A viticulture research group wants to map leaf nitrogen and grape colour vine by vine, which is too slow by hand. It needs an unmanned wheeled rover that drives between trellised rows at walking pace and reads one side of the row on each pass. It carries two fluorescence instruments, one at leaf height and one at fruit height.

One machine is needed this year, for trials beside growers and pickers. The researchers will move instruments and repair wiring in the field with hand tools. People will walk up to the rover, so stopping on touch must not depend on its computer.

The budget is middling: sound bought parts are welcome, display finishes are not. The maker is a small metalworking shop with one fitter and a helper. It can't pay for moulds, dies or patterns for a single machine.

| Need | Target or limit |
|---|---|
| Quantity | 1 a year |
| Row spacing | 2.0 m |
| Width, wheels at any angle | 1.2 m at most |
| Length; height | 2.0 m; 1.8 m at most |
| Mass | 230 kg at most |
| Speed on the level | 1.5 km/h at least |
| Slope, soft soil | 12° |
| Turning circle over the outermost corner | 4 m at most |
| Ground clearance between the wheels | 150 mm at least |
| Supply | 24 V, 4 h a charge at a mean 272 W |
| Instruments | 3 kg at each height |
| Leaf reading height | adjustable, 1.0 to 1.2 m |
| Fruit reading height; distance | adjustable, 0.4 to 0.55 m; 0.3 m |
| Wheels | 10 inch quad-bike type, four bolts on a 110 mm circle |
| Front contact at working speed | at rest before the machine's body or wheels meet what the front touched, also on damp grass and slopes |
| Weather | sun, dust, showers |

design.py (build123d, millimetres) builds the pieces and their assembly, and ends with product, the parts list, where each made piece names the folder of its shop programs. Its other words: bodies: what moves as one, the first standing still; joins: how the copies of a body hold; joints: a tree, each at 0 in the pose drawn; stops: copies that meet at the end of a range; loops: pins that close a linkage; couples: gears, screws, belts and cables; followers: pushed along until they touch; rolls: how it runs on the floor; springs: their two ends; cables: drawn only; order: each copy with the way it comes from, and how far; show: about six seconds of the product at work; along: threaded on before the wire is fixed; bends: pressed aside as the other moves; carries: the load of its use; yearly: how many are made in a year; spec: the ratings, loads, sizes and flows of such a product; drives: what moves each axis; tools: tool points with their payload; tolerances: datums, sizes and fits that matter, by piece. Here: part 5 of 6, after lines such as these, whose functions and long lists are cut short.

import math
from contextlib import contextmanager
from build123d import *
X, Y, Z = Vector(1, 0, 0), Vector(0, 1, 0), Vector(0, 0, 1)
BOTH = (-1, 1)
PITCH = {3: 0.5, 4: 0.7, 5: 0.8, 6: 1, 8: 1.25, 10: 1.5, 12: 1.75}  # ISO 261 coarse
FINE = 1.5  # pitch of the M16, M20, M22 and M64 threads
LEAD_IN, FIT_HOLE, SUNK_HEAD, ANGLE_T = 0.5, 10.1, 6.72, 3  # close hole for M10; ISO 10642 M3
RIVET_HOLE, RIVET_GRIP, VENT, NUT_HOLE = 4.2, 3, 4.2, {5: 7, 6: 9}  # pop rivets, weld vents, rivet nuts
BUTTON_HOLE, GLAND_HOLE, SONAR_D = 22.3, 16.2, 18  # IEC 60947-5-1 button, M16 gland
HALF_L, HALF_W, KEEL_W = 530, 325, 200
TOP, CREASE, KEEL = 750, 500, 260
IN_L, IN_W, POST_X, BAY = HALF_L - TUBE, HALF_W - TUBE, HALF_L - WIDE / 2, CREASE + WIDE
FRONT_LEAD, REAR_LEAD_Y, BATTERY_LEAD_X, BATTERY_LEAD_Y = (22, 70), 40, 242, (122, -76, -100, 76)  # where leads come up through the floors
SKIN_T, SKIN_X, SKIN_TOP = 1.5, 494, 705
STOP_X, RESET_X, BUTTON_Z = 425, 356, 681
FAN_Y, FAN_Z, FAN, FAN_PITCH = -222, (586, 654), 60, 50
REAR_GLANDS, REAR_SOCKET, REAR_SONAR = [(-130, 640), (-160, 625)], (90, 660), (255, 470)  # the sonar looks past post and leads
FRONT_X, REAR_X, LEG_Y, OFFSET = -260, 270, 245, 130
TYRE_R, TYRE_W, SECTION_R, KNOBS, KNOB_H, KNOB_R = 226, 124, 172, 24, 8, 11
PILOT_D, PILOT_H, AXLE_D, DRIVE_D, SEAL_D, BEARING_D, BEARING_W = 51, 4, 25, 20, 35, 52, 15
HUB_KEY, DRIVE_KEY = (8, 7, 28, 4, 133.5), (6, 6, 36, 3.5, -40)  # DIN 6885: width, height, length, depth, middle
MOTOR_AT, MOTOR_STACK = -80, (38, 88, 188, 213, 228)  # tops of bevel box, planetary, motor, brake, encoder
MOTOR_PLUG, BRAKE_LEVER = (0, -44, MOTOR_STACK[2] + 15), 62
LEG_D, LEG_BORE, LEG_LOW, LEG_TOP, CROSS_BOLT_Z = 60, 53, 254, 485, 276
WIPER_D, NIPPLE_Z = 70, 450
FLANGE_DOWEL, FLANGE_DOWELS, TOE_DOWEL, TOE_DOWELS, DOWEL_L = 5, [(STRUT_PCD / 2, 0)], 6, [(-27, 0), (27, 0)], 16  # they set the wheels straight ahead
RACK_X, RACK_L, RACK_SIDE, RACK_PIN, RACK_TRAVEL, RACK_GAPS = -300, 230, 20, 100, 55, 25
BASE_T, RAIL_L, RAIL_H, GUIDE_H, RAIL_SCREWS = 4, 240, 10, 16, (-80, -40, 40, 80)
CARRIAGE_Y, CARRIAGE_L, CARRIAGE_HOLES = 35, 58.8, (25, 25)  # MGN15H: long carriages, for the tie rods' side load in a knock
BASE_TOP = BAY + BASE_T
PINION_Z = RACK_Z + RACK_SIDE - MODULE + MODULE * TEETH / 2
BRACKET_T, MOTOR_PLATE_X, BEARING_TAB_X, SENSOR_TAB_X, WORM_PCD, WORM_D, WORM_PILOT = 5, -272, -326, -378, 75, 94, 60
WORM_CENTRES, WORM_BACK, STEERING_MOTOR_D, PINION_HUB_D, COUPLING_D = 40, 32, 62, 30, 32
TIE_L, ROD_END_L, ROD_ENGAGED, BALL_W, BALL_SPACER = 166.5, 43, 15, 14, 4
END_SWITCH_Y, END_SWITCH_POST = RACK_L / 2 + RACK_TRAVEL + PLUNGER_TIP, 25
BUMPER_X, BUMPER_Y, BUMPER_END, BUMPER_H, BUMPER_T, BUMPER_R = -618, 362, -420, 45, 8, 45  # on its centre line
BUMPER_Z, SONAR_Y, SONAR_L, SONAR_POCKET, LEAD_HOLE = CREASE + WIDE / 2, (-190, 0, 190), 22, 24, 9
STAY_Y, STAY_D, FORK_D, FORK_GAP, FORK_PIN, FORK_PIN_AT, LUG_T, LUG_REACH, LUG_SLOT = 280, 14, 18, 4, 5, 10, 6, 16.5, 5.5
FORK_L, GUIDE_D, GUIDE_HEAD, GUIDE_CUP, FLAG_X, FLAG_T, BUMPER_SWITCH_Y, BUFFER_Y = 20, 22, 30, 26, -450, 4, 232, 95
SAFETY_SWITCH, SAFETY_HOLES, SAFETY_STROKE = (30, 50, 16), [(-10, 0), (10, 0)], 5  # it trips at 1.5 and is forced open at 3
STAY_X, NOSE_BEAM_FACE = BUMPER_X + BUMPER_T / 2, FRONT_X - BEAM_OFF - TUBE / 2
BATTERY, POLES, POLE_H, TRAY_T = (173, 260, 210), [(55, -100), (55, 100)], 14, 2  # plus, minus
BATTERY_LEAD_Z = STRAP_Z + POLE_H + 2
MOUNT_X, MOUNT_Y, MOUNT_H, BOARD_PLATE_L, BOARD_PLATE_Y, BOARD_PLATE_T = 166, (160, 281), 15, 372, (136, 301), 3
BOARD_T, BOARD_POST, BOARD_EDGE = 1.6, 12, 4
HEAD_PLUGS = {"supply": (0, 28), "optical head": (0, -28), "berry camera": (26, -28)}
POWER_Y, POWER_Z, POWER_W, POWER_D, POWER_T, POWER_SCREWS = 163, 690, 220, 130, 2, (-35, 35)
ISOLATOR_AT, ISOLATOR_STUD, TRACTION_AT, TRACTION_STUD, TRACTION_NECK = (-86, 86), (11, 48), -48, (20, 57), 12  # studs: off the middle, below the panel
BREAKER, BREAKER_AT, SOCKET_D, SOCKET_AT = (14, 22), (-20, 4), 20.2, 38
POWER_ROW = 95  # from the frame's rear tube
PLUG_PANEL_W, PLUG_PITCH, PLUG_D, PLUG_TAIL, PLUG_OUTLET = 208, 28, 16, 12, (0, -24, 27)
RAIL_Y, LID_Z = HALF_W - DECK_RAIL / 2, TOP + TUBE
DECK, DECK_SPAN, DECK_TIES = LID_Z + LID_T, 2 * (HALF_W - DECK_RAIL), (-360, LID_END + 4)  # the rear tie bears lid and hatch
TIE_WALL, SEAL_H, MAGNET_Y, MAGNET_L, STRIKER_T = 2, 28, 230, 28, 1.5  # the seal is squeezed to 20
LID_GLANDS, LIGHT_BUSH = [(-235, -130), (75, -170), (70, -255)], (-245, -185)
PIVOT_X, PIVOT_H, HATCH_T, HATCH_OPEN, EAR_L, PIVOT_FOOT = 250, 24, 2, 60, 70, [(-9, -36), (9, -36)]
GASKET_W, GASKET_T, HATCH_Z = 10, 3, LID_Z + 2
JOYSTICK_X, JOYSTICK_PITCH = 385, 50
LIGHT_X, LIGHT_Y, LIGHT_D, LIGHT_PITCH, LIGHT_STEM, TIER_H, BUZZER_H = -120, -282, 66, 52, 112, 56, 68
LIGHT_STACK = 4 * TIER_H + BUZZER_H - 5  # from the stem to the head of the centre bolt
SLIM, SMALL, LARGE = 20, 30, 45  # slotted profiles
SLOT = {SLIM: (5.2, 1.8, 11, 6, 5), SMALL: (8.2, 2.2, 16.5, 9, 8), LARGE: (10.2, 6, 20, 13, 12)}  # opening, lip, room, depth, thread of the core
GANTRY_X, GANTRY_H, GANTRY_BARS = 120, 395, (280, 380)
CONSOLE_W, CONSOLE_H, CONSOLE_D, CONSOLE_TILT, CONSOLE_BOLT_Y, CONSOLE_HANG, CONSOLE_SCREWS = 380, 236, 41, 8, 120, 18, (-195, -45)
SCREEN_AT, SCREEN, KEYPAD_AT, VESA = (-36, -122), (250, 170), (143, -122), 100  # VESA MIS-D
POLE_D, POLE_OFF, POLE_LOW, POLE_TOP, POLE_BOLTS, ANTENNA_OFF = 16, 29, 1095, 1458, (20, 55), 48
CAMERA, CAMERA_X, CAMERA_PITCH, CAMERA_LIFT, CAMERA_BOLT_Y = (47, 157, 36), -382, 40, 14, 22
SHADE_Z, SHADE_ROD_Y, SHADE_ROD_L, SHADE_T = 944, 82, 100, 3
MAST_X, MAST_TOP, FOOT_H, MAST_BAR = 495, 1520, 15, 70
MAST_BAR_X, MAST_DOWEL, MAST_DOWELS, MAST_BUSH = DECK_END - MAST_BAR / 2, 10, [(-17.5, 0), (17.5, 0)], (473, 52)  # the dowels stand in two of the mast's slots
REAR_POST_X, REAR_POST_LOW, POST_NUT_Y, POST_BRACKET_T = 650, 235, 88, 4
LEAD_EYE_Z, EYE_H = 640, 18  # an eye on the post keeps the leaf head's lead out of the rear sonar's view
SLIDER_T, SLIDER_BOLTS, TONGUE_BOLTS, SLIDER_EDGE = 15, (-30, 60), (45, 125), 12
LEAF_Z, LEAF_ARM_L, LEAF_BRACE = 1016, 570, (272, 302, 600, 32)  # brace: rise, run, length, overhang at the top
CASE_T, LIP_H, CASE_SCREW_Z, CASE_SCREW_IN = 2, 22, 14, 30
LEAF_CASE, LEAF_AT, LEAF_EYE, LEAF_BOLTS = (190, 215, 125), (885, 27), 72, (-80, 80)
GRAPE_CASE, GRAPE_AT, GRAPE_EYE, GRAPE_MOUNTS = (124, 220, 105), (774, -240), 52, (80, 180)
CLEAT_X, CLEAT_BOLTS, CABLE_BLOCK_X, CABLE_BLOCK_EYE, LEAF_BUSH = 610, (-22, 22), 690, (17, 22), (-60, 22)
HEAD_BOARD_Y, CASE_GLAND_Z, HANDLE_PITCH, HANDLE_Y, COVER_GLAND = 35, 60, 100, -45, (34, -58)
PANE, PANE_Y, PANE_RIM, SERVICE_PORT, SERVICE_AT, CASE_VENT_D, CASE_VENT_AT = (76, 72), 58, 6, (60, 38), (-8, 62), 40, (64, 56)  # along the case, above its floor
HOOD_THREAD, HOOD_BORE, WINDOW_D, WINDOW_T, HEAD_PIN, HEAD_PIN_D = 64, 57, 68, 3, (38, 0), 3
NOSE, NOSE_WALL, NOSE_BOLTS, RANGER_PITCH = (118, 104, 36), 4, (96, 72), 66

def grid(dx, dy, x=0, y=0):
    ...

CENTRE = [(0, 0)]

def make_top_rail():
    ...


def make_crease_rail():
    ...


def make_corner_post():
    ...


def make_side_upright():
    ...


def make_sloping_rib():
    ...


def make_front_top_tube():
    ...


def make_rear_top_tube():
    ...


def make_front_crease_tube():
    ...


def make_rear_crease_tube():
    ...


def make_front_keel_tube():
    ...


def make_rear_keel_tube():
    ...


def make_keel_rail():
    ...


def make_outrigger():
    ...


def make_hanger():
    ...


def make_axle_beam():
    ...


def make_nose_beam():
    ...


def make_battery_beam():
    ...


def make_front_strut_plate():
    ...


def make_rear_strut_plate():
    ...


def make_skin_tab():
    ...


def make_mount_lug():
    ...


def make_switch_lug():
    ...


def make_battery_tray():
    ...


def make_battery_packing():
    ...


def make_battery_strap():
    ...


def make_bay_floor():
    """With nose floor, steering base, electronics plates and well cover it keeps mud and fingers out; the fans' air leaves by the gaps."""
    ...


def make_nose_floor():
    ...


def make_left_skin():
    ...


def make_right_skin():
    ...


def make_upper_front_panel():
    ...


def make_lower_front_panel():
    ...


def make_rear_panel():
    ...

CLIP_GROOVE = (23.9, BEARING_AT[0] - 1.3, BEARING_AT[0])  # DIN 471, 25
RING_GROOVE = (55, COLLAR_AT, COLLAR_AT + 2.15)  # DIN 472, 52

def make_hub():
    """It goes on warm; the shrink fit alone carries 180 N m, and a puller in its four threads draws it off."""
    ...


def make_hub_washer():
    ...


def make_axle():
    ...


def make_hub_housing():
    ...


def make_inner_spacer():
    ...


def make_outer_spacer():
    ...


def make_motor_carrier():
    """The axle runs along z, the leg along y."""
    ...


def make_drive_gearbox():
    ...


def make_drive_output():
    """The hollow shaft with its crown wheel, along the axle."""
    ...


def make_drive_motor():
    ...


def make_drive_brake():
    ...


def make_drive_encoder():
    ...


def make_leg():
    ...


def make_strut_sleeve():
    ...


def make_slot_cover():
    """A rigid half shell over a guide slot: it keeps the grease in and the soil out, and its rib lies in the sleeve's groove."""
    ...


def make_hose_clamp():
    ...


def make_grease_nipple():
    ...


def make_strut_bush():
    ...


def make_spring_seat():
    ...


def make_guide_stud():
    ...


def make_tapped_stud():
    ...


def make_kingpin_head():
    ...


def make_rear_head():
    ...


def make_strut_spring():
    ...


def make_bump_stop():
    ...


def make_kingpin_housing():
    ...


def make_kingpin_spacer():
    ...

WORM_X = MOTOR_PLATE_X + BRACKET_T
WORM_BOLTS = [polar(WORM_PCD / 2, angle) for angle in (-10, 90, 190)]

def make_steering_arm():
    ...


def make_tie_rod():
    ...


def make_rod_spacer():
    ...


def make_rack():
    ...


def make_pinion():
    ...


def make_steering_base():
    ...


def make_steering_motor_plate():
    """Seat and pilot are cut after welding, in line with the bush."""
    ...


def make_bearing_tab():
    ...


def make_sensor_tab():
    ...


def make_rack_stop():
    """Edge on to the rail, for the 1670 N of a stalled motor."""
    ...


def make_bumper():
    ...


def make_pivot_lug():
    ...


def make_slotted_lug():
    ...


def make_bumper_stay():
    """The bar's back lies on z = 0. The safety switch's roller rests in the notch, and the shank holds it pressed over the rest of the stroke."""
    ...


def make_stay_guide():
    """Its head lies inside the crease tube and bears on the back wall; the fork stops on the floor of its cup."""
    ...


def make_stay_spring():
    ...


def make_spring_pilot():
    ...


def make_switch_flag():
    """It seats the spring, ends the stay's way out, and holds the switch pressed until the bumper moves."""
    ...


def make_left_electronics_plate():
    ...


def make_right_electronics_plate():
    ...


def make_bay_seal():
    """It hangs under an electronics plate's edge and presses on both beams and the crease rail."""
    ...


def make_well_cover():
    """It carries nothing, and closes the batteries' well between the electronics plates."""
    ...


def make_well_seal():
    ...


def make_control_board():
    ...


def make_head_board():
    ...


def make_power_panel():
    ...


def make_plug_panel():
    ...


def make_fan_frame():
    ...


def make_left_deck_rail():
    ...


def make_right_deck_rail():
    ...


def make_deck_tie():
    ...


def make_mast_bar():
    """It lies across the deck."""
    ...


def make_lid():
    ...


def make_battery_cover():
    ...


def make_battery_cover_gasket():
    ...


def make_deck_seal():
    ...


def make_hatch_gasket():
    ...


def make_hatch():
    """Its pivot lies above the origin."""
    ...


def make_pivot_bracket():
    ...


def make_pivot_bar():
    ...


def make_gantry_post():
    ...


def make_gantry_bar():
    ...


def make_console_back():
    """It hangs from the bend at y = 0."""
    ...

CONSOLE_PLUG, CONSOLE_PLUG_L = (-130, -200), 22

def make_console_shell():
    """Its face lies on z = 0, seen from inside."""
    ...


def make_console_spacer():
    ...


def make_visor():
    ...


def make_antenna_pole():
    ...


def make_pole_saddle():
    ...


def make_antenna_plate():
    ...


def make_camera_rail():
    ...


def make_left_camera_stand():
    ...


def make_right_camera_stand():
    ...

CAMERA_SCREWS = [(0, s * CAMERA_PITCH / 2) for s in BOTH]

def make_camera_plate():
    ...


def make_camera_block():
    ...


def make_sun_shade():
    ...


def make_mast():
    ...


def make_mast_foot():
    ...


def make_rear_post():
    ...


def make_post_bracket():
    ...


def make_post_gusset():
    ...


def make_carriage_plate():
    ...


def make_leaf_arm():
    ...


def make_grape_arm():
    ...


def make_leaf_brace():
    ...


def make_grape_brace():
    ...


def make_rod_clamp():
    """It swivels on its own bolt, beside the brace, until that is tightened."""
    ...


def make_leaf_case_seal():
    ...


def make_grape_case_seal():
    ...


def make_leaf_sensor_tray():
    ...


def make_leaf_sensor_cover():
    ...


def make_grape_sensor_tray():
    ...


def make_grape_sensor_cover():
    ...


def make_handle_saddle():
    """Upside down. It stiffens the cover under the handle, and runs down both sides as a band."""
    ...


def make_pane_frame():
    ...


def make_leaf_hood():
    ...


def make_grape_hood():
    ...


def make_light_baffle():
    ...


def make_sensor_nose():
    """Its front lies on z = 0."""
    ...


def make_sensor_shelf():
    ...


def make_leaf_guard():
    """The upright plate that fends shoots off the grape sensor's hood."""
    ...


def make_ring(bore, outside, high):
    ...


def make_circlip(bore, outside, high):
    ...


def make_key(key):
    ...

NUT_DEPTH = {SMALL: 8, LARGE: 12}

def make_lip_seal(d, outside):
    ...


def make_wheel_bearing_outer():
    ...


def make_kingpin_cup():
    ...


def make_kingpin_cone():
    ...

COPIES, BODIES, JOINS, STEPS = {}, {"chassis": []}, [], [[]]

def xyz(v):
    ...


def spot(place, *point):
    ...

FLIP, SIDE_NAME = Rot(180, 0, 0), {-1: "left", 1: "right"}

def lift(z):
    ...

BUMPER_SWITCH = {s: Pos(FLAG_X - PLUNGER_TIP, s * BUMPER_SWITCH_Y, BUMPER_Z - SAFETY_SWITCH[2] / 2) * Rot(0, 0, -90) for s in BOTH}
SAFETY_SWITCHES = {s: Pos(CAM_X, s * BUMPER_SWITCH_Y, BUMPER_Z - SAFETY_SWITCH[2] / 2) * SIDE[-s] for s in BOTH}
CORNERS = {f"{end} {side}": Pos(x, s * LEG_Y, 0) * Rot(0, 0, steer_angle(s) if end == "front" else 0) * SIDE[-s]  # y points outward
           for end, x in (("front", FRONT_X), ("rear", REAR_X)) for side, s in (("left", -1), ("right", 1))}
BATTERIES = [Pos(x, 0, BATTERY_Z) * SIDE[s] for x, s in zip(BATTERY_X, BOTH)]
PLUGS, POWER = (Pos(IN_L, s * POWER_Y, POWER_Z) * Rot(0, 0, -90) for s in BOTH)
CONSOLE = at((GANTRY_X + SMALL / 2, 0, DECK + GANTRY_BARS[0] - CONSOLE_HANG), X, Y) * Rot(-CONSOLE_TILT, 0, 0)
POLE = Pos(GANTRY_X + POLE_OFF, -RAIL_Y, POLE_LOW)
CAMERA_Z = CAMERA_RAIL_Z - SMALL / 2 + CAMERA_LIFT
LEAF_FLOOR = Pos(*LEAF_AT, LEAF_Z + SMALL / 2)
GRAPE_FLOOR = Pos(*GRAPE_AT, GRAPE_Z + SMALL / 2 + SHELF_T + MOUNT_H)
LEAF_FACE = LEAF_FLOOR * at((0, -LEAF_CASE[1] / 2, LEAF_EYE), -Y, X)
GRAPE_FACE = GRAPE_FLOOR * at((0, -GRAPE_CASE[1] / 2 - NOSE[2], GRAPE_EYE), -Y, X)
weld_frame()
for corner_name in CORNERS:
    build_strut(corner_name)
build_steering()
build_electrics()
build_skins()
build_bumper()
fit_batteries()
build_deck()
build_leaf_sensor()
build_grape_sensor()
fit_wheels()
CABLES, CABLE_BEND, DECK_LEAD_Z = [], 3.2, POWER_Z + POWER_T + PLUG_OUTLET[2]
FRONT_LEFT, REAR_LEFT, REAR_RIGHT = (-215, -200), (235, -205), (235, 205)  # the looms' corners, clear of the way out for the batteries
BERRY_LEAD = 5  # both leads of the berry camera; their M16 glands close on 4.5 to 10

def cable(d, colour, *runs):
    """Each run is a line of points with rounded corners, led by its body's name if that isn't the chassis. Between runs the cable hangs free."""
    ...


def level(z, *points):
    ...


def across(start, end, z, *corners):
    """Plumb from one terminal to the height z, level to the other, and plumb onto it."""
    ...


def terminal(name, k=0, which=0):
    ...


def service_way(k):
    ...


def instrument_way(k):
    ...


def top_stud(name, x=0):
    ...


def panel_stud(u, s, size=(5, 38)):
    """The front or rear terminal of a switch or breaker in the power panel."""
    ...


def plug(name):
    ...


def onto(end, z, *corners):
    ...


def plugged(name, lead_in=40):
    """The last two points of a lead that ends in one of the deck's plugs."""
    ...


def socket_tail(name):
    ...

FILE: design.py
def wire_supply():
    main, link = ({s: panel_stud(u, s, ISOLATOR_STUD) for s in BOTH} for u in ISOLATOR_AT)
    steering, service = ({s: panel_stud(u, s) for s in BOTH} for u in BREAKER_AT)
    traction = {s: panel_stud(TRACTION_AT, s, TRACTION_STUD) for s in BOTH}

    def from_pole(k, z):
        """The poles in the order of the series circuit: front minus, front plus, rear minus, rear plus."""
        plus, y = k % 2, BATTERY_LEAD_Y[k]
        x, pole_y, _ = spot(BATTERIES[k // 2], *POLES[1 - plus])
        start = [(x + 11, y)] if plus else [(x + 20, pole_y), *[(x + 29, pole_y), (x + 51, y)] * (y != pole_y)]
        return [*level(BATTERY_LEAD_Z, *start, (BATTERY_LEAD_X, y)), (BATTERY_LEAD_X, y, z)]

    unswitched, switched = (top_stud("Contactor", s * 13) for s in BOTH)
    cable(6, "black", from_pole(0, 576) + onto(service_way(0), 576, (258, -10)))
    cable(6, "red", from_pole(1, 584) + onto(link[-1], 584))
    cable(6, "black", from_pole(2, 584) + onto(link[1], 584, (link[1][0], BATTERY_LEAD_Y[2])))
    cable(6, "red", from_pole(3, 560) + onto(main[-1], 560))
    cable(6, "red", across(main[1], traction[1], 604))
    cable(6, "red", across(main[1], service[1], 620, (IN_L - 40, main[1][1]), (IN_L - 40, service[1][1])))
    cable(6, "red", [traction[-1], *level(608, traction[-1], (350, 200)), *onto(unswitched, 626, (unswitched[0], 150))])
    cable(6, "red", across(switched, steering[-1], 624))
    cable(3.5, "red", across(steering[1], terminal("Relay board", 4), 578, (450, 150), (440, -150), (REAR_LEFT[0], -270)))
    cable(3.5, "black", across(service_way(3), terminal("Relay board", 3), 590, (REAR_LEFT[0], -260)))
    for colour, k, z in (("red", 4, 618), ("black", 3, 622)):  # looped on to the steering driver
        cable(3.5, colour, across(terminal("Relay board", k), terminal("Steering driver", k + 1), z, (0, -250), FRONT_LEFT))
    cable(3.5, "red", across(service[-1], service_way(8), 574, (385, 130)))
    cable(5, "grey", across(spot(POWER, SOCKET_AT, -POWER_ROW, POWER_T - 14), service_way(9), 578, (380, 110)))
    for which, (plus, minus, brakes) in enumerate(((656, 600, 582), (676, 648, 582))):
        cable(6, "red", across(switched, terminal("Wheel driver", 2, which), plus, REAR_LEFT))
        cable(6, "black", across(service_way(2 - which), terminal("Wheel driver", 3, which), minus, REAR_LEFT))
        cable(4, "grey", across(terminal("Relay board", 1 + which), terminal("Wheel driver", 5 - 5 * which, which), brakes))
    cable(5, "grey", across(service_way(7), terminal("Converter", 1), 596))
    cable(5, "grey", across(service_way(4), terminal("Computer supply", 1), 592, REAR_RIGHT))
    cable(3, "grey", across(service_way(5), plug("battery"), 606, REAR_LEFT, (-100, -205)))
    cable(5, "grey", across(terminal("Computer supply", 0), terminal("Computer", 9), 580))
    cable(5, "grey", across(terminal("Converter", 0), instrument_way(9), 590))
    cable(4, "grey", across(instrument_way(0), plug("supply"), 625, REAR_LEFT, (-120, -205)))
    for k, z in enumerate(FAN_Z):
        side = (HALF_L - 12, FAN_Y + FAN / 2, z)
        cable(3, "black", [side, *onto(instrument_way(8 - k), z, (side[0], -176), (400, -176))])


def wire_drives():
    for (name, place), z in zip(CORNERS.items(), (586, 678, 612, 592)):
        front, s = name.startswith("front"), -1 if name.endswith("left") else 1
        socket, end = place * Pos(0, MOTOR_AT, TYRE_R) * Pos(*MOTOR_PLUG), terminal("Wheel driver", (s + 1) // 2 + 4 * (not front), not front)
        x, y = (FRONT_X + FRONT_LEAD[0], s * FRONT_LEAD[1]) if front else (REAR_X, s * REAR_LEAD_Y)
        bight = [(x - 60, s * 30, 440), (x - 60, s * 30, 380)] if front else [(x + 60, s * 60, 440), (x + 60, s * 60, 380)]
        cable(7, "black", [f"{name} leg", socket.position, spot(socket, 0, 0, 5)], [*bight, (x, y, 380), *onto(end, z, (x, y), FRONT_LEFT if front else REAR_LEFT)])
    cable(4, "grey", across(plug("front driver"), terminal("Wheel driver", 4), 578, (-100, -240), (0, -240)))
    cable(4, "grey", across(plug("rear driver"), terminal("Wheel driver", 1, 1), 586, (-70, -248), (60, -248)))
    cable(3, "grey", across(plug("steering driver"), terminal("Steering driver", 3), 626, FRONT_LEFT))
    cable(3, "grey", across(plug("relay board"), terminal("Relay board", 0), 578))
    cable(5, "black", across((WORM_X + WORM_BACK, -140, PINION_Z + WORM_CENTRES + STEERING_MOTOR_D / 2), terminal("Steering driver", 2), 684, (-400, -105)))
    cable(3, "grey", across((SENSOR_TAB_X - 10, 0, PINION_Z + 16), plug("potentiometer"), 672, FRONT_LEFT))
    for s, corners, z in ((-1, [(RACK_X - 40, -END_SWITCH_Y), (RACK_X - 40, -36)], BASE_TOP + 5), (1, [(FRONT_X + 50, END_SWITCH_Y)], 618)):
        tabs = (RACK_X + s * 22, s * END_SWITCH_Y, BAY + END_SWITCH_POST + 5)
        cable(3, "grey", [tabs, *level(tabs[2], *corners), *onto(terminal("Steering driver", (s + 1) // 2), z, corners[-1])])


def wire_safety():
    contact = lambda x, s, deep=40: (x, s * (HALF_W - deep), BUTTON_Z - 9.5)
    tabs = lambda s, k: [spot(BUMPER_SWITCH[s], x, (-3, 2)[k], 5) for x in (-22, -33)]
    cable(3, "yellow", across(plug("stop chain"), contact(STOP_X, -1), 570))
    cable(3, "yellow", across(contact(STOP_X, -1, 28), contact(STOP_X, 1, 28), 570, (IN_L - 20, -270), (IN_L - 20, 270)))
    signal = {s: panel_stud(TRACTION_AT, s, (5, TRACTION_STUD[1])) for s in BOTH}
    cable(3, "yellow", across(contact(STOP_X, 1), signal[1], 600))
    cable(3, "yellow", [signal[-1], *level(596, signal[-1], (350, 230)), *onto(contact(-STOP_X, 1), 650, (280, 285))])
    cable(3, "yellow", across(contact(-STOP_X, 1, 28), contact(-STOP_X, -1, 28), 558))
    for s, flag, stay in ((-1, 684, 698), (1, 694, 668)):
        cable(3, "yellow", tabs(s, 1) + onto(plug("flags"), flag, tabs(s, 1)[1], FRONT_LEFT))
        tail = [spot(SAFETY_SWITCHES[s], 0, -SAFETY_SWITCH[1] / 2 - out, SAFETY_SWITCH[2] - 3) for out in (0, 11)]
        cable(3, "yellow", tail + onto(plug(f"{SIDE_NAME[s]} stay"), stay, tail[1], FRONT_LEFT))
    cable(3, "yellow", tabs(1, 0) + level(546, tabs(1, 0)[1], tabs(-1, 0)[1]) + tabs(-1, 0)[::-1])
    cable(3, "yellow", across(contact(-STOP_X, -1), plug("stop chain"), 570, (-100, -285)))
    cable(4, "yellow", across(contact(RESET_X, -1), plug("start switch"), 574, (-80, -285)))
    for port, (y, z) in enumerate(zip(SONAR_Y, (554, 550, 550))):  # each lead slides in its grommet, and its arch takes up the stroke
        tail, riser = STAY_X - BUMPER_T + SONAR_L, (16 - IN_L, y)
        cable(3.5, "black", ["bumper", *level(BUMPER_Z, (tail, y), (tail + 3, y))], [*level(BUMPER_Z, (-IN_L, y), riser), *onto(terminal("Sonar unit", port), z, riser)])
    y, z = REAR_SONAR
    cable(3.5, "black", [*level(z, (HALF_L + SKIN_T - SONAR_L, y), (IN_L - 60, y), (REAR_X + 130, 0), (REAR_X, 0)),
                         *onto(terminal("Sonar unit", 3), 646, (REAR_X, 0), REAR_RIGHT, (FRONT_LEFT[0], REAR_RIGHT[1]))])
    cable(5, "grey", across(terminal("Sonar unit", 4), plug("sonars"), 690, FRONT_LEFT))
    cable(3, "grey", across(plug("contactor"), terminal("Contactor"), 682, (-140, -230), REAR_LEFT))
    cable(4, "black", [(LIGHT_X, LIGHT_Y, DECK + LIGHT_STEM - 14), *level(DECK + 2, (LIGHT_X, LIGHT_Y), (LIGHT_X, LIGHT_Y + 50), (-190, -210)), (*LIGHT_BUSH, DECK + 16),
                       *level(DECK_LEAD_Z, LIGHT_BUSH, (-200, -219)), plugged("stack light")[1]])
    cable(4, "black", across(socket_tail("stack light"), plug("stack light"), 596, (-120, -240)))


def wire_instruments():
    camera, console, antenna = LID_GLANDS
    back, screen = CAMERA_X + CAMERA[0] / 2, CONSOLE * Pos(*CONSOLE_PLUG, ANGLE_T - CONSOLE_PLUG_L)
    cable(6, "white", [(back, -50, CAMERA_Z + 18), (back + 34, -50, CAMERA_Z + 18), (back + 34, -50, DECK + 6), (-270, -80, DECK + 48), (*camera, DECK + 62),
                       *level(DECK_LEAD_Z, camera, (-205, -191)), plugged("camera")[1]])
    cable(6, "white", [screen.position, spot(screen, 0, 0, -14), (*console, DECK + 50), *level(DECK_LEAD_Z, console, (REAR_LEFT[0], console[1])), *plugged("console")])
    cable(5, "#c4d8f0", [spot(POLE, ANTENNA_OFF - 40, 0, POLE_TOP - POLE_LOW + 10), (GANTRY_X - 12, 20 - RAIL_Y, POLE_TOP + 10), (GANTRY_X - 12, 26 - RAIL_Y, 1350),
                         (GANTRY_X + 22, 26 - RAIL_Y, 1180), (GANTRY_X + 22, 26 - RAIL_Y, DECK + 70), (*antenna, DECK + 46), (*antenna, DECK_LEAD_Z), *plugged("antenna")])
    cable(5, "#c4d8f0", [socket_tail("antenna"), *level(660, socket_tail("antenna"))], onto(top_stud("Satellite receiver"), 600))
    for port, (name, d, colour, z) in enumerate((("camera", 6, "white", 636), ("console", 6, "white", 630), ("joystick", 4, "black", 620), ("leaf sensor", 3, "black", 642), ("grape head", 3, "black", 668)), 2):
        cable(d, colour, across(socket_tail(name), terminal("Computer", port), z, (REAR_X + 10 * port - 50, socket_tail(name)[1]), REAR_RIGHT))
    for name, way, z in (("camera", 2, 570), ("console", 3, 664), ("grape head", 4, 590)):
        cable(4, "grey", across(instrument_way(way), socket_tail(name), z))
    cable(4, "grey", across(instrument_way(1), terminal("Satellite receiver", 1), 642))
    cable(4, "grey", across(terminal("Satellite receiver"), terminal("Computer", 1), 662, REAR_LEFT, REAR_RIGHT))
    cable(4, "grey", across(terminal("Inclinometer"), terminal("Computer", 8), 650, REAR_RIGHT))
    cable(4, "grey", [spot(CONSOLE * Pos(*KEYPAD_AT), *p) for p in ((0, 0, CONSOLE_D), (0, 0, 18), (SCREEN_AT[0] + SCREEN[0] / 2 + 15 - KEYPAD_AT[0], 0, 18))])
    cable(4, "grey", across(plug("computer"), terminal("Computer", 0), 672, REAR_LEFT, REAR_RIGHT))
    cable(4, "black", ["hatch", (JOYSTICK_X, 0, HATCH_Z + HATCH_T), (JOYSTICK_X, 0, TOP)], [(PIVOT_X + 30, -20, 700), (PIVOT_X + 20, -100, 710), *plugged("joystick", 70)])


def header(floor, name):
    return spot(floor * Pos(0, HEAD_BOARD_Y, BOARD_POST + BOARD_T), *HEAD_PLUGS[name])


def wire_head(body, floor, case, optics, carried, hanging):
    """From the head board out of the case's gland, along the carrier, and through a slack loop to the hull."""
    start, back = header(floor, "supply"), spot(optics, 0, 0, -62)
    out = spot(floor, 0, case[1] / 2 + 60, CASE_GLAND_Z)
    cable(6, "white", [body, start, *level(out[2], start), out, *carried], hanging)
    cable(4, "grey", [body, back, *onto(header(floor, "optical head"), back[2])])


def wire_sensors():
    arm, eye, near = LEAF_Z + SMALL / 2, CABLE_BLOCK_X + CABLE_BLOCK_EYE[0], LARGE / 2 + 6
    guide, grape, images = (REAR_POST_X, LARGE / 2 + EYE_H), *REAR_GLANDS
    clamped = [*level(arm + CABLE_BLOCK_EYE[1], (eye, 170), (eye, -4)), (eye - 4, -4, LEAF_Z - 20)]
    wire_head("leaf carrier", LEAF_FLOOR, LEAF_CASE, LEAF_FACE * lift(-CASE_T), clamped, [(*guide, LEAD_EYE_Z + 20), (*guide, 480), *plugged("leaf head", 156)])
    cable(4, "grey", [socket_tail("leaf head"), *onto(instrument_way(5), REAR_SOCKET[1], (IN_L - 30, REAR_SOCKET[0]), (380, -20))])
    wire_head("grape carrier", GRAPE_FLOOR, GRAPE_CASE, GRAPE_FACE * lift(-NOSE_WALL), [(850, -70, 490), (850, -112, 530), (820, -114, 535)],
              [(710, -125, 567), (610, *grape), *level(grape[1], (IN_L - 30, grape[0]), (IN_L - 50, -34)), *level(DECK_LEAD_Z, (IN_L - 50, -34), (351, -34)), *plugged("grape head")])
    start, bush = header(LEAF_FLOOR, "supply"), LEAF_AT[0] + LEAF_BUSH[0]
    inside = [start, *level(arm + 40, start, (start[0] - 24, 62)), *level(arm + LEAF_BUSH[1], (bush, 72), (bush, 160))]
    bight = level(arm - 170, (bush - 30, 160), (CLEAT_X + 40, 125))  # 290 of spare lead, which runs out under the cleat as the carrier rises
    cable(3, "black", ["leaf carrier", *inside, *bight, *level(arm + 4, (CLEAT_X, 110), (CLEAT_X, 10), (MAST_X + 50, -10))],
          [(MAST_X, -near, 915), (MAST_X - near, -near, 895), (MAST_X - near, near + 14, 880), (*MAST_BUSH, 850), (*MAST_BUSH, 730), (330, 20, 730), *plugged("leaf sensor", 60)])
    rear, gland = spot(GRAPE_FACE, 0, NOSE[1] / 2 + 46, -NOSE[2] / 2 - 11), spot(GRAPE_FLOOR, *COVER_GLAND)
    cable(BERRY_LEAD, "black", ["grape carrier", rear, (rear[0], rear[1] + 16, rear[2]), *level(rear[2], gland), *onto(header(GRAPE_FLOOR, "berry camera"), gland[2] + 45, gland)])
    port, roof = GRAPE_FACE * Pos(14, NOSE[1] / 2 + 16, -NOSE[2] / 2 - 17), GRAPE_FLOOR * lift(GRAPE_CASE[2] + 7)
    cable(BERRY_LEAD, "black", ["grape carrier", port.position, spot(port, 0, 0, -14), spot(roof, 52, -80, 0), spot(roof, 52, 130, 0), (830, -62, 498), (862, -64, 492), (862, -118, 526), (820, -121, 531)],
          [(710, -132, 562), (610, *images), *onto(terminal("Computer", 7), images[1], (IN_L - 50, images[0]), (420, -60), (REAR_RIGHT[0], 60), REAR_RIGHT)])


wire_supply()
wire_drives()
wire_safety()
wire_instruments()
wire_sensors()

# ================================================================ what each piece is
STEEL, C45, STAINLESS, SHEET, BAR, SECTION = "mild steel S235", "steel C45", "stainless steel 304", "aluminium 5052-H32", "aluminium 6061-T6", "aluminium 6063-T6"
GREY, WHITE, GREEN, MAGENTA, BLACK = "#cfcfcd paint", "#f3f1f1 paint", "#9dbb52 paint", "#bd5a9f paint", "black paint"
MADE = [  # material, finish, pieces
    (STEEL, GREY, ["Top rail", "Crease rail", "Corner post", "Side upright", "Sloping rib", "Front top tube", "Rear top tube", "Front crease tube", "Rear crease tube",
                   "Front keel tube", "Rear keel tube", "Keel rail", "Outrigger", "Hanger", "Axle beam", "Nose beam", "Battery beam", "Front strut plate", "Rear strut plate", "Skin tab",
                   "Mount lug", "Switch lug", "Battery tray"]),
    (STEEL, WHITE, ["Steering base", "Steering motor plate", "Bearing tab", "Sensor tab", "Rack stop"]),
    (STEEL, "zinc steel", ["Steering arm", "Switch flag"]),
    (C45, "zinc steel", ["Axle", "Hub washer", "Kingpin head", "Rear head"]),
    (C45, "blackened steel", ["Rack", "Pinion"]),
    (STAINLESS, "stainless steel", ["Leg", "Inner spacer", "Kingpin spacer", "Tie rod", "Rod spacer", "Bumper stay"]),
    ("spring steel", "zinc steel", ["Strut spring", "Stay spring"]),
    ("phosphor bronze", "bronze", ["Guide stud", "Tapped stud"]),
    (SHEET, WHITE, ["Left skin", "Right skin", "Lid", "Battery cover", "Visor", "Sun shade", "Leaf sensor tray", "Leaf sensor cover", "Grape sensor tray", "Grape sensor cover",
                    "Handle saddle"]),
    (SHEET, GREEN, ["Upper front panel", "Lower front panel", "Rear panel", "Fan frame"]),
    (SHEET, MAGENTA, ["Pivot lug", "Slotted lug", "Hatch", "Console shell", "Post bracket", "Post gusset"]),
    (SHEET, BLACK, ["Console back", "Power panel", "Plug panel", "Antenna plate", "Pane frame"]),
    (SHEET, "aluminium", ["Battery strap", "Bay floor", "Nose floor", "Left electronics plate", "Right electronics plate", "Well cover",
                          "Pivot bracket", "Left camera stand", "Right camera stand", "Camera plate", "Sensor shelf", "Leaf guard"]),
    (BAR, "aluminium", ["Hub", "Hub housing", "Outer spacer", "Motor carrier", "Strut sleeve", "Spring seat", "Kingpin housing", "Camera block", "Carriage plate", "Leaf brace", "Grape brace", "Rod clamp",
                        "Console spacer", "Spring pilot"]),
    (BAR, BLACK, ["Leaf hood", "Grape hood"]),
    (BAR, "black anodised aluminium", ["Mast foot", "Light baffle"]),
    (BAR, MAGENTA, ["Bumper", "Antenna pole"]),
    (BAR, "#6d3a55 paint", ["Pole saddle"]),
    (BAR, WHITE, ["Left deck rail", "Right deck rail", "Deck tie", "Mast bar"]),
    (SECTION, "aluminium", ["Gantry post", "Gantry bar", "Pivot bar", "Camera rail", "Mast", "Rear post", "Leaf arm", "Grape arm"]),
    ("acetal (POM)", "black plastic", ["Stay guide"]),
    ("PA12", "black plastic", ["Sensor nose"]),
    ("PA12", "light grey plastic", ["Slot cover"]),
    ("foam", "black rubber", ["Deck seal", "Hatch gasket", "Bay seal", "Well seal", "Battery cover gasket", "Battery packing", "Leaf case seal", "Grape case seal"]),
    ("FR4", "green plastic", ["Control board", "Head board"]),
]


def thread(d, start, end, male=False, pitch=None):
    return {"male": male, "d": d, "pitch": pitch or PITCH.get(d, FINE), "from": xyz(start), "to": xyz(end)}


def taps(d, spots, start, end):
    return [thread(d, (x, y, start), (x, y, end)) for x, y in spots]


def stud(d, end, pitch=None):
    return [thread(d, (0, 0, 0), (0, 0, end), True, pitch)]


def bought(name, material, finish, grams, threads=(), **more):
    return {"bought": name, "material": material, "finish": finish, "grams": grams, "threads": list(threads), **more}


GEARMOTOR = "right-angle gear motor 24 V 150 W 21.4 rpm, bevel and planetary gearbox 140:1, 46 N m, spring brake 0.5 N m with hand release, quadrature encoder 500 lines, IP65"
WORM_MOTOR = "worm gear motor 24 V 60 W 20 rpm, 15 N m, self-locking, gear size 40 for shocks to 100 N m, shaft 16 mm, pilot 60"
WHEEL = "pneumatic wheel 18 x 5-10, knobby tyre on steel rim, 4 x 110, 150 kg"
STACK_LIGHT = "LED stack light 12 V 5 W, four tiers and buzzer on a stem, IP65"
STOP_BUTTON = "emergency stop button 22 mm, twist release, 1 NC, IP65"
RAIL, ROD_END = "profile rail and two long carriages miniature 15, 240 long, 6.37 kN", "rod end bearing ISO 12240-4 K10, tapped M10"
TAPER, POT = "taper roller bearing 32006, 30 x 55 x 17", "three-turn potentiometer 10k, shaft 6 mm"
LATCH, JOYSTICK = "toggle latch 130 x 24, long wire bail, zinc steel, 750 N", "two-axis Hall joystick 5 V, IP65"
SWITCH = "sealed limit switch with telescopic plunger, travel 4.5, V3 holes, 5 A, IP67"
SAFETY = "safety limit switch with roller plunger, direct opening NC to IEC 60947-5-1 annex K, 3 A, IP67"
DISPLAY, STEREO = "12 inch touch display 12 V 12 W, VESA 100, IP65", "stereo camera 12 V 2.5 W, base 120"
CONNECTORS = {"Deck": "keyed circular connector, 8 pins", "Antenna": "N coaxial connector"}
BOUGHT = {
    "Tyre": bought(WHEEL, "rubber NR", "#383435 rubber", 3600),
    "Rim": bought(WHEEL, "mild steel", "#c6c8ca paint", 2600),
    "Drive gearbox": bought(GEARMOTOR, "aluminium", "aluminium", 1750),
    "Drive output": bought(GEARMOTOR, "steel", "ground steel", 350),
    "Drive motor": bought(GEARMOTOR, "steel", BLACK, 1600),
    "Drive brake": bought(GEARMOTOR, "steel", "zinc steel", 400),
    "Drive encoder": bought(GEARMOTOR, "PA6", "black plastic", 40),
    "Wheel bearing outer": {"bought": "BEARING 6205"},
    "Wheel bearing inner": {"bought": "BEARING 6205"},
    "Hub seal": bought("rotary shaft seal 35 x 52 x 7, type A, nbr", "rubber", "black rubber", 18),
    "Kingpin seal": bought("rotary shaft seal 40 x 62 x 7, type A, nbr", "rubber", "black rubber", 26),
    "Housing circlip": bought("internal circlip DIN472 52 x 2", "spring steel", "blackened steel", 8, flexible=True),
    "Strut bush": bought("wrapped composite bush 60 x 65 x 20, PTFE lined, ISO 3547", "mild steel", "bronze", 75),
    "Strut wiper": bought("metal-cased rod wiper seal 60 x 70 x 7, nbr", "rubber", "black rubber", 16),
    "Hose clamp": bought("worm-drive hose clamp DIN 3017, 70 to 90, band 9", STAINLESS, "stainless steel", 26, flexible=True),
    "Grease nipple": bought("cone-head grease nipple M6, DIN 71412", "zinc steel", "zinc steel", 3.1, stud(6, -5.5)),
    "Axle circlip": bought("external circlip DIN471 25 x 1.2", "spring steel", "blackened steel", 2, flexible=True),
    "Hub key": bought("parallel key DIN6885 A 8 x 7 x 28, steel C45", C45, "steel", 12),
    "Drive key": bought("parallel key DIN6885 A 6 x 6 x 36, steel C45", C45, "steel", 10),
    "Pinion key": bought("parallel key DIN6885 A 5 x 5 x 32, steel C45", C45, "steel", 6),
    "Axle screw": bought("socket cap screw M10 x 25 with thread-locking patch DIN 267-28", "bolt steel 23MnB4", "blackened steel", 25, stud(10, -25)),
    "Bump stop": bought("rubber buffer 30 x 20, stud M8", "rubber NR", "black rubber", 33, stud(8, -20)),
    "Kingpin cup": bought(TAPER, "bearing steel 100Cr6", "ground steel", 56),
    "Kingpin cone": bought(TAPER, "bearing steel 100Cr6", "ground steel", 114),
    "Steering motor": bought(WORM_MOTOR, "steel", BLACK, 2900, taps(6, WORM_BOLTS, 0, -14)),
    "Steering shaft": bought(WORM_MOTOR, "steel", "ground steel", 160),
    "Potentiometer": bought(POT, "PA6", "blue plastic", 18, stud(10, 8, 0.75)),
    "Potentiometer shaft": bought(POT, "brass", "brass", 8),
    "Beam coupling": bought("flexible beam coupling 32 x 30, bores 16 and 6, clamp hubs", "aluminium", "aluminium", 50),
    "Pinion bush": bought("flanged composite bush 16 x 18 x 9, flange 24", "bronze", "bronze", 6),
    "Potentiometer nut": bought("panel nut M10x0.75", "brass", "nickel", 1.5, [thread(10, (0, 0, 0), (0, 0, 2.5), pitch=0.75)]),
    "Guide rail": bought(RAIL, "bearing steel", "ground steel", 254),
    "Guide carriage": bought(RAIL, "bearing steel", "ground steel", 92, taps(3, grid(*CARRIAGE_HOLES[::-1]), GUIDE_H, GUIDE_H - 5)),
    "Rod end": bought(ROD_END, "zinc steel", "zinc steel", 55, taps(10, CENTRE, -ROD_END_L, 20 - ROD_END_L)),
    "Rod end ball": bought(ROD_END, "bearing steel", "chrome", 17),
    "Microswitch": bought(SWITCH, "PBT", "black plastic", 6),
    "Switch plunger": bought(SWITCH, "PBT", "red plastic", 0.07),
    "Safety switch": bought(SAFETY, "PBT", "red plastic", 45),
    "Roller plunger": bought(SAFETY, STAINLESS, "stainless steel", 7),
    "Sonar": bought("sealed ultrasonic transducer M18 x 22 without electronics, 58 kHz, range 2 m, IP67", "PBT", "#b04f93 plastic", 16, stud(SONAR_D, -17, 1)),
    "Bumper buffer": bought("rubber buffer 20 x 10, stud M6", "rubber NR", "black rubber", 11, stud(6, -15)),
    "Stay buffer": bought("rubber buffer 20 x 30, stud M6", "rubber NR", "black rubber", 19, stud(6, -18)),
    "Fork pin": bought(f"slotted spring pin ISO 8752 {FORK_PIN} x {FORK_D}, heavy duty, stainless", "stainless spring steel 301", "stainless steel", 1.7),
    "Guide nut": bought("hex lock nut M22x1.5", "brass", "nickel", 14, taps(GUIDE_D, CENTRE, 0, 7)),
    "Open grommet": bought("open grommet, hole 9, bore 6, panels to 3", "rubber EPDM", "black rubber", 0.6),
    "Lead bush": bought("barbed cable sleeve with membrane, 9 x 23, cables 3 to 6", "rubber EPDM", "black rubber", 1.2),
    "Grommet": bought("membrane grommet, hole 9, cables 3 to 6, panels to 3", "rubber EPDM", "black rubber", 0.7),
    "Sonar nut": bought("panel nut M18x1", "brass", "nickel", 5, [thread(SONAR_D, (0, 0, 0), (0, 0, 4), pitch=1)]),
    "Battery": bought("sealed lead battery 12 V 80 Ah, group 24, top handle, brass inserts M6", "PP", "dark grey plastic", 24000, taps(6, POLES, BATTERY[2] + POLE_H, BATTERY[2] + 2)),
    "Terminal fuse": bought("battery terminal fuse 58 V 75 A with holder and cap", "copper", "red plastic", 45),
    "Ring lug": bought("crimped cable lug 10 mm2, M6", "copper", "nickel", 3),
    "Computer": bought("fanless computer 19 V 60 W", "aluminium", BLACK, 2600),
    "Computer supply": bought("dc converter 24 V to 19 V, 360 W", "aluminium", "aluminium", 600),
    "Converter": bought("dc converter 24 V to 12 V, 10 A", "aluminium", "aluminium", 280),
    "Fuse block": bought("blade fuse block, eight ways with return bar, 32 V 100 A", "PA6", "black plastic", 200),
    "Wheel driver": bought("dual motor driver 24 V, 2 x 25 A, with current limit, two quadrature inputs and speed loops", "aluminium", BLACK, 190),
    "Steering driver": bought("dual motor driver 24 V, 2 x 12 A", "aluminium", BLACK, 70),
    "Relay board": bought("eight-relay module 12 V, contacts 10 A", "PA6", "blue plastic", 130),
    "Contactor": bought("dc contactor 80 A, coil 12 V 3 W", "PA6", "grey plastic", 300),
    "Satellite receiver": bought("GNSS receiver 12 V 2 W", "aluminium", "aluminium", 220),
    "Inclinometer": bought("two-axis inclinometer sensor with gyro, USB, 5 V 0.3 W", "PA6", "black plastic", 40),
    "Sonar unit": bought("ultrasonic sensor module for four remote transducers, 12 V 2 W, outputs 0 to 10 V", "PA6", "black plastic", 110),
    "Thumb screw": bought("knurled thumb screw DIN 464 M4 x 10", STAINLESS, "stainless steel", 8, stud(4, -10)),
    "Lead eye": bought("eye bolt DIN 580 M6, zinc steel", "zinc steel", "zinc steel", 45, stud(6, -NUT_DEPTH[LARGE])),
    "Battery isolator": bought("battery isolator switch 48 V 100 A, neck M22, IP67", "PA6", "red plastic", 120, stud(22, 13)),
    "Traction breaker": bought("hydraulic-magnetic circuit breaker 80 V 60 A with signal contact, sealed neck M12", "PA6", "black plastic", 110, stud(TRACTION_NECK, 10, 1)),
    "Breaker nut": bought("panel nut M12x1", "brass", "nickel", 2, [thread(TRACTION_NECK, (0, 0, 0), (0, 0, 3), pitch=1)]),
    **{f"{name} socket": bought(f"{kind}, 16 mm panel socket, IP67", "zinc", "nickel", 18, [*stud(PLUG_D, -10, 1), thread(PLUG_D, Z * 2, Z * 10, True, 1)]) for name, kind in CONNECTORS.items()},
    **{f"{name} plug": bought(f"{kind}, 16 mm elbow plug, IP67", "zinc", "nickel", 28, [thread(PLUG_D, Z * 3, Z * 10, pitch=1)]) for name, kind in CONNECTORS.items()},
    "Deck socket nut": bought("panel nut M16x1", "brass", "nickel", 2.8, [thread(PLUG_D, (0, 0, 0), (0, 0, 3), pitch=1)]),
    "Breaker": bought("thermal circuit breaker 32 V 10 A, snap-in, screw terminals", "PA6", "black plastic", 16),
    "Charging socket": bought("GX aviation connector, 20 mm panel socket, 3 female contacts, 10 A", "zinc", "nickel", 16, stud(20, -12, 1)),
    "Socket nut": bought("panel nut M20x1", "brass", "nickel", 4, [thread(20, (0, 0, 0), (0, 0, 3), pitch=1)]),
    "Stop button": bought(STOP_BUTTON, "PA6", "light grey plastic", 31, stud(22, -13)),
    "Stop mushroom": bought(STOP_BUTTON, "PA6", "#d8323c plastic", 9),
    "Reset switch": bought("selector switch 22 mm, off, on and sprung start, IP65", "PA6", "black plastic", 40, stud(22, -13)),
    "Button nut": bought("fixing ring M22x1.5", "PA6", "grey plastic", 4, taps(22, CENTRE, 0, 6)),
    "Fan": bought("axial fan 60 x 60 x 25, 12 V 2 W, 38 m3/h", "PBT", "black plastic", 60, taps(4, grid(FAN_PITCH, FAN_PITCH), 0, 25)),
    "Fan filter": bought("twin filter grille for 60 mm fans", "PA6", "black plastic", 30),
    "Joystick base": bought(JOYSTICK, "PA6", "white plastic", 130, taps(4, [(0, s * JOYSTICK_PITCH / 2) for s in BOTH], 0, 10)),
    "Joystick lever": bought(JOYSTICK, "PA6", "black plastic", 30),
    "Latch base": bought(LATCH, "zinc steel", "zinc steel", 20),
    "Latch lever": bought(LATCH, "zinc steel", "zinc steel", 40),
    "Latch keeper": bought("keeper button for a wire bail, stud M6", "zinc steel", "zinc steel", 9, stud(6, -13)),
    "Hatch magnet": bought("threaded pot magnet M12, 15 N", "mild steel", "nickel", 22, stud(12, -MAGNET_L)),
    "Magnet striker": bought("steel strike disc 9 x 1.5", "mild steel", "nickel", 0.8),
    "Pivot screw": bought("shoulder screw 8 x 8, M6 x 11", STAINLESS, "stainless steel", 10, stud(6, -11)),
    "Friction washer": bought("fibre friction washer 8.4 x 20 x 1.5", "phenolic", "dark grey plastic", 0.5),

    "Disc spring": bought("disc spring DIN 2093 B, 16 x 8.2 x 0.6, 410 N, stainless", "stainless steel 301", "stainless steel", 0.7, flexible=True),
    "Light stem": bought(STACK_LIGHT, "PC", "black plastic", 140, taps(5, CENTRE, LIGHT_STEM, LIGHT_STEM - 14)),
    "Light bolt": bought(STACK_LIGHT, "mild steel", "blackened steel", 48, [thread(5, Z * -LIGHT_STACK, Z * -(LIGHT_STACK + 12), True)]),
    "Light buzzer": bought(STACK_LIGHT, "PC", "black plastic", 90),
    **{f"{name} light": bought(STACK_LIGHT, "PC", f"{colour} plastic", 70) for name, colour in (("Blue", "#2a62c4"), ("Green", "#23804a"), ("Amber", "#f2701f"), ("Red", "#d8262c"))},
    "Corner bracket": bought("die-cast corner bracket 28 x 28 for profile 30", "aluminium", "aluminium", 20),
    "Slot connector": bought("inner corner connector for slot 8, two M6", "cast steel", "zinc steel", 32, [thread(6, way * -0.6 + leg * 18, way * -NUT_DEPTH[SMALL] + leg * 18) for way, leg in ((X, Y), (Y, X))]),
    "Small end cap": bought("end cap for profile 30, ribbed peg", "PA6", "light grey plastic", 3),
    "End cap": bought("end cap for profile 45, ribbed peg", "PA6", "light grey plastic", 7),
    "Display": bought(DISPLAY, "steel", BLACK, 1700, taps(4, grid(VESA, VESA), 0, 9)),
    "Display glass": bought(DISPLAY, "glass", "#34506e plastic", 200),
    "Keypad": bought("self-adhesive keypad with battery meter, 12 V", "PC", "#d9c4d6 plastic", 90),
    "Antenna": bought("GNSS antenna 80 mm, IP67", "ASA", "black plastic", 130, taps(6, CENTRE, 0, 11)),
    "Stereo camera": bought(STEREO, "aluminium", "#cf9c6b paint", 330, taps(4, CAMERA_SCREWS, 0, 9)),
    "Camera lens": bought(STEREO, "glass", "black plastic", 6),
    "Optical head": bought("fluorescence head, nine LED emitters and three photodiodes, 12 V 3 W", "aluminium", BLACK, 420, taps(HOOD_THREAD, CENTRE, 0, -12)),
    "Sensor window": bought("clear fused silica glass 67.6 x 3, hole 28.4", "glass", "clear", 20),
    "Detector filter": bought("long-pass filter glass 665 nm, 25 x 3", "glass", "black plastic", 4),
    "Berry camera": bought("colour and infrared Ethernet camera with range finder, 12 V 2 W", "ABS", "black plastic", 160),
    "Cover pane": bought("grey glass 76 x 72 x 2", "glass", "grey plastic", 27),
    "Service cover": bought("rectangular blanking grommet 60 x 38, panels to 2", "rubber EPDM", "black rubber", 18),
    "Corner guard": bought("self-adhesive rubber corner bumper 16 x 16 x 16", "rubber EPDM", "black rubber", 1.6),
    "Case vent": bought("membrane vent plug M40x1.5, IP66", "PA6", "grey plastic", 10, stud(CASE_VENT_D, -9)),
    "Vent nut": bought("hex lock nut M40x1.5", "PA6", "grey plastic", 3.5, taps(CASE_VENT_D, CENTRE, 0, 5)),
    "Cable cleat": bought("bridge cleat for cables, 62 x 30, two M6", "aluminium", "aluminium", 52),
    "Cable block": bought("strain relief block for a 6 mm cable, M6", "aluminium", WHITE, 52),
    "Handle": bought("bow handle 100, M4", "PA6", "black plastic", 25, taps(4, [(0, s * HANDLE_PITCH / 2) for s in BOTH], 0, 10)),
    "Rubber mount": bought("rubber buffer 20 x 15, stud and thread M6", "rubber NR", "black rubber", 18, stud(6, -18) + taps(6, CENTRE, MOUNT_H, MOUNT_H - 9)),
    "Gland": {"bought": "GLAND M16", "finish": "light grey plastic"},
    "Gland nut": bought("hex lock nut M16x1.5", "brass", "nickel", 2.8, taps(16, CENTRE, 0, 3)),
    "Blind rivet": bought("sealed pop rivet 4 x 8, closed end, aluminium, for 1 to 3.5", "aluminium", "aluminium", 0.5, set=True),
    **{name: {"bought": "ISO7380 M5x12", "finish": finish} for name, finish in (("White screw", WHITE), ("Green screw", GREEN))},
    **{f"Rivet nut M{d}": bought(f"flush rivet nut M{d}, hole {NUT_HOLE[d]}, zinc steel", "zinc steel", "zinc steel", grams, taps(d, CENTRE, -4, -d - 7)) for d, grams in ((5, 1.7), (6, 3.4))},
    **{f"Slot nut {slot} M{d}": bought(f"T-slot nut for profile, slot {slot}, M{d}, slide-in, steel", "mild steel", "zinc steel", grams, taps(d, CENTRE, -start, -NUT_DEPTH[side]))
       for slot, side, d, start, grams in ((8, SMALL, 6, 0.6, 12), (8, SMALL, 8, SLOT[SMALL][1], 10), (10, LARGE, 6, 0.6, 22))},
    "Strip nut": bought("T-slot strip nut 110 long, slot 10, two M6, steel", "mild steel", "zinc steel", 112, taps(6, [(u, 0) for u in SLIDER_BOLTS], -0.6, -NUT_DEPTH[LARGE])),
    **{name: {"bought": standard} for name, standard in (
        ("Lock nut M6", "ISO7040 M6"), ("Lock nut M8", "ISO7040 M8"), ("Lock nut M10", "ISO7040 M10"), ("Lock nut M20", "ISO10511 M20x1.5"),
        ("Thin nut M10", "ISO4035 M10"), ("Thin nut M12", "ISO4035 M12"), ("Nut M8", "ISO4032 M8"), ("Washer M20", "ISO7089 M20"),
        ("Clinch nut M4", "CLINCH M4"), ("Clinch nut M5", "CLINCH M5"), ("Standoff M3x12", "STANDOFF M3x12"), ("Standoff M3x25", "STANDOFF M3x25"),
        ("Tapping screw", "TAPPING 3.5x9.5"), ("Shade rod", f"ROD M8x{SHADE_ROD_L}"), ("Mast dowel", "ISO2338 10x50"),
        ("Flange dowel", f"ISO2338 {FLANGE_DOWEL}x{DOWEL_L}"), ("Toe dowel", f"ISO2338 {TOE_DOWEL}x{DOWEL_L}"))},
}
SCREWS = {"Cap screw": "ISO4762", "Button screw": "ISO7380", "Sunk screw": "ISO10642", "Hex bolt": "ISO4017", "Set screw": "ISO4026"}
PIECES = {name: {"folder": name.lower().replace(" ", "_"), "material": material, "finish": finish} for material, finish, names in MADE for name in names} | BOUGHT
PIECES |= {name: {"bought": name.replace(kind, standard)} for name in COPIES for kind, standard in SCREWS.items() if name.startswith(kind)}


def placed(piece, shape):
    return [place * shape for place in COPIES[piece]]


if __name__ == "__main__":
    assembly = Compound(children=[
        *placed("Front keel tube", make_front_keel_tube()),  # Front keel tube
        *placed("Keel rail", make_keel_rail()),  # Keel rail
        *placed("Rear keel tube", make_rear_keel_tube()),  # Rear keel tube
        *placed("Battery tray", make_battery_tray()),  # Battery tray
        *placed("Outrigger", make_outrigger()),  # Outrigger
        *placed("Sloping rib", make_sloping_rib()),  # Sloping rib
        *placed("Corner post", make_corner_post()),  # Corner post
        *placed("Skin tab", make_skin_tab()),  # Skin tab
        *placed("Crease rail", make_crease_rail()),  # Crease rail
        *placed("Side upright", make_side_upright()),  # Side upright
        *placed("Top rail", make_top_rail()),  # Top rail
        *placed("Mount lug", make_mount_lug()),  # Mount lug
        *placed("Front crease tube", make_front_crease_tube()),  # Front crease tube
        *placed("Front top tube", make_front_top_tube()),  # Front top tube
        *placed("Hanger", make_hanger()),  # Hanger
        *placed("Nose beam", make_nose_beam()),  # Nose beam
        *placed("Battery beam", make_battery_beam()),  # Battery beam
        *placed("Axle beam", make_axle_beam()),  # Axle beam
        *placed("Front strut plate", make_front_strut_plate()),  # Front strut plate
        *placed("Rear crease tube", make_rear_crease_tube()),  # Rear crease tube
        *placed("Rear top tube", make_rear_top_tube()),  # Rear top tube
        *placed("Rear strut plate", make_rear_strut_plate()),  # Rear strut plate
        *placed("Switch lug", make_switch_lug()),  # Switch lug
        *placed("Kingpin housing", make_kingpin_housing()),  # Kingpin housing
        *placed("Kingpin spacer", make_kingpin_spacer()),  # Kingpin spacer
        *placed("Motor carrier", make_motor_carrier()),  # Motor carrier
        *placed("Leg", make_leg()),  # Leg
        *placed("Spring seat", make_spring_seat()),  # Spring seat
        *placed("Strut sleeve", make_strut_sleeve()),  # Strut sleeve
        *placed("Guide stud", make_guide_stud()),  # Guide stud
        *placed("Tapped stud", make_tapped_stud()),  # Tapped stud
        *placed("Strut spring", make_strut_spring()),  # Strut spring
        *placed("Kingpin head", make_kingpin_head()),  # Kingpin head
        *placed("Hub housing", make_hub_housing()),  # Hub housing
        *placed("Outer spacer", make_outer_spacer()),  # Outer spacer
        *placed("Inner spacer", make_inner_spacer()),  # Inner spacer
        *placed("Axle", make_axle()),  # Axle
        *placed("Hub", make_hub()),  # Hub
        *placed("Hub washer", make_hub_washer()),  # Hub washer
        *placed("Rear head", make_rear_head()),  # Rear head
        *placed("Steering base", make_steering_base()),  # Steering base
        *placed("Steering motor plate", make_steering_motor_plate()),  # Steering motor plate
        *placed("Bearing tab", make_bearing_tab()),  # Bearing tab
        *placed("Sensor tab", make_sensor_tab()),  # Sensor tab
        *placed("Rack stop", make_rack_stop()),  # Rack stop
        *placed("Rack", make_rack()),  # Rack
        *placed("Pinion", make_pinion()),  # Pinion
        *placed("Rod spacer", make_rod_spacer()),  # Rod spacer
        *placed("Tie rod", make_tie_rod()),  # Tie rod
        *placed("Steering arm", make_steering_arm()),  # Steering arm
        *placed("Battery strap", make_battery_strap()),  # Battery strap
        *placed("Battery packing", make_battery_packing()),  # Battery packing
        *placed("Bay floor", make_bay_floor()),  # Bay floor
        *placed("Left electronics plate", make_left_electronics_plate()),  # Left electronics plate
        *placed("Right electronics plate", make_right_electronics_plate()),  # Right electronics plate
        *placed("Well cover", make_well_cover()),  # Well cover
        *placed("Well seal", make_well_seal()),  # Well seal
        *placed("Battery cover", make_battery_cover()),  # Battery cover
        *placed("Battery cover gasket", make_battery_cover_gasket()),  # Battery cover gasket
        *placed("Bay seal", make_bay_seal()),  # Bay seal
        *placed("Control board", make_control_board()),  # Control board
        *placed("Power panel", make_power_panel()),  # Power panel
        *placed("Plug panel", make_plug_panel()),  # Plug panel
        *placed("Nose floor", make_nose_floor()),  # Nose floor
        *placed("Left skin", make_left_skin()),  # Left skin
        *placed("Right skin", make_right_skin()),  # Right skin
        *placed("Upper front panel", make_upper_front_panel()),  # Upper front panel
        *placed("Lower front panel", make_lower_front_panel()),  # Lower front panel
        *placed("Rear panel", make_rear_panel()),  # Rear panel
        *placed("Fan frame", make_fan_frame()),  # Fan frame
        *placed("Stay guide", make_stay_guide()),  # Stay guide
        *placed("Bumper", make_bumper()),  # Bumper
        *placed("Pivot lug", make_pivot_lug()),  # Pivot lug
        *placed("Slotted lug", make_slotted_lug()),  # Slotted lug
        *placed("Bumper stay", make_bumper_stay()),  # Bumper stay
        *placed("Stay spring", make_stay_spring()),  # Stay spring
        *placed("Spring pilot", make_spring_pilot()),  # Spring pilot
        *placed("Switch flag", make_switch_flag()),  # Switch flag
        *placed("Left deck rail", make_left_deck_rail()),  # Left deck rail
        *placed("Deck tie", make_deck_tie()),  # Deck tie
        *placed("Mast bar", make_mast_bar()),  # Mast bar
        *placed("Right deck rail", make_right_deck_rail()),  # Right deck rail
        *placed("Lid", make_lid()),  # Lid
        *placed("Deck seal", make_deck_seal()),  # Deck seal
        *placed("Pivot bracket", make_pivot_bracket()),  # Pivot bracket
        *placed("Left camera stand", make_left_camera_stand()),  # Left camera stand
        *placed("Right camera stand", make_right_camera_stand()),  # Right camera stand
        *placed("Camera rail", make_camera_rail()),  # Camera rail
        *placed("Camera plate", make_camera_plate()),  # Camera plate
        *placed("Camera block", make_camera_block()),  # Camera block
        *placed("Sun shade", make_sun_shade()),  # Sun shade
        *placed("Gantry bar", make_gantry_bar()),  # Gantry bar
        *placed("Console back", make_console_back()),  # Console back
        *placed("Console shell", make_console_shell()),  # Console shell
        *placed("Console spacer", make_console_spacer()),  # Console spacer
        *placed("Visor", make_visor()),  # Visor
        *placed("Gantry post", make_gantry_post()),  # Gantry post
        *placed("Pole saddle", make_pole_saddle()),  # Pole saddle
        *placed("Antenna pole", make_antenna_pole()),  # Antenna pole
        *placed("Antenna plate", make_antenna_plate()),  # Antenna plate
        *placed("Hatch", make_hatch()),  # Hatch
        *placed("Hatch gasket", make_hatch_gasket()),  # Hatch gasket
        *placed("Pivot bar", make_pivot_bar()),  # Pivot bar
        *placed("Mast foot", make_mast_foot()),  # Mast foot
        *placed("Mast", make_mast()),  # Mast
        *placed("Leaf arm", make_leaf_arm()),  # Leaf arm
        *placed("Carriage plate", make_carriage_plate()),  # Carriage plate
        *placed("Rod clamp", make_rod_clamp()),  # Rod clamp
        *placed("Leaf brace", make_leaf_brace()),  # Leaf brace
        *placed("Leaf sensor tray", make_leaf_sensor_tray()),  # Leaf sensor tray
        *placed("Leaf case seal", make_leaf_case_seal()),  # Leaf case seal
        *placed("Head board", make_head_board()),  # Head board
        *placed("Leaf hood", make_leaf_hood()),  # Leaf hood
        *placed("Leaf sensor cover", make_leaf_sensor_cover()),  # Leaf sensor cover
        *placed("Post bracket", make_post_bracket()),  # Post bracket
        *placed("Post gusset", make_post_gusset()),  # Post gusset
        *placed("Rear post", make_rear_post()),  # Rear post
        *placed("Grape arm", make_grape_arm()),  # Grape arm
        *placed("Grape brace", make_grape_brace()),  # Grape brace
        *placed("Sensor shelf", make_sensor_shelf()),  # Sensor shelf
        *placed("Grape sensor tray", make_grape_sensor_tray()),  # Grape sensor tray
        *placed("Grape case seal", make_grape_case_seal()),  # Grape case seal
        *placed("Sensor nose", make_sensor_nose()),  # Sensor nose
        *placed("Grape hood", make_grape_hood()),  # Grape hood
        *placed("Light baffle", make_light_baffle()),  # Light baffle
        *placed("Grape sensor cover", make_grape_sensor_cover()),  # Grape sensor cover
        *placed("Handle saddle", make_handle_saddle()),  # Handle saddle
        *placed("Pane frame", make_pane_frame()),  # Pane frame
        *placed("Leaf guard", make_leaf_guard()),  # Leaf guard
        *placed("Kingpin cone", make_kingpin_cone()),  # Kingpin cone
        *placed("Kingpin cup", make_kingpin_cup()),  # Kingpin cup
        *placed("Kingpin seal", make_lip_seal(40, 62)),  # Kingpin seal
        *placed("Bump stop", make_bump_stop()),  # Bump stop
        *placed("Strut bush", make_strut_bush()),  # Strut bush
        *placed("Strut wiper", make_lip_seal(LEG_D, WIPER_D)),  # Strut wiper
        *placed("Slot cover", make_slot_cover()),  # Slot cover
        *placed("Hose clamp", make_hose_clamp()),  # Hose clamp
        *placed("Grease nipple", make_grease_nipple()),  # Grease nipple
        *placed("Wheel bearing inner", make_ring(AXLE_D, 33.6, BEARING_W)),  # Wheel bearing inner
        *placed("Wheel bearing outer", make_wheel_bearing_outer()),  # Wheel bearing outer
        *placed("Housing circlip", make_circlip(46, RING_GROOVE[0], 2)),  # Housing circlip
        *placed("Hub seal", make_lip_seal(SEAL_D, BEARING_D)),  # Hub seal
        *placed("Axle circlip", make_circlip(CLIP_GROOVE[0], 30, 1.2)),  # Axle circlip
        *placed("Drive key", make_key(DRIVE_KEY)),  # Drive key
        *placed("Hub key", make_key(HUB_KEY)),  # Hub key
        *placed("Drive gearbox", make_drive_gearbox()),  # Drive gearbox
        *placed("Drive output", make_drive_output()),  # Drive output
        *placed("Drive motor", make_drive_motor()),  # Drive motor
        *placed("Drive brake", make_drive_brake()),  # Drive brake
        *placed("Drive encoder", make_drive_encoder()),  # Drive encoder
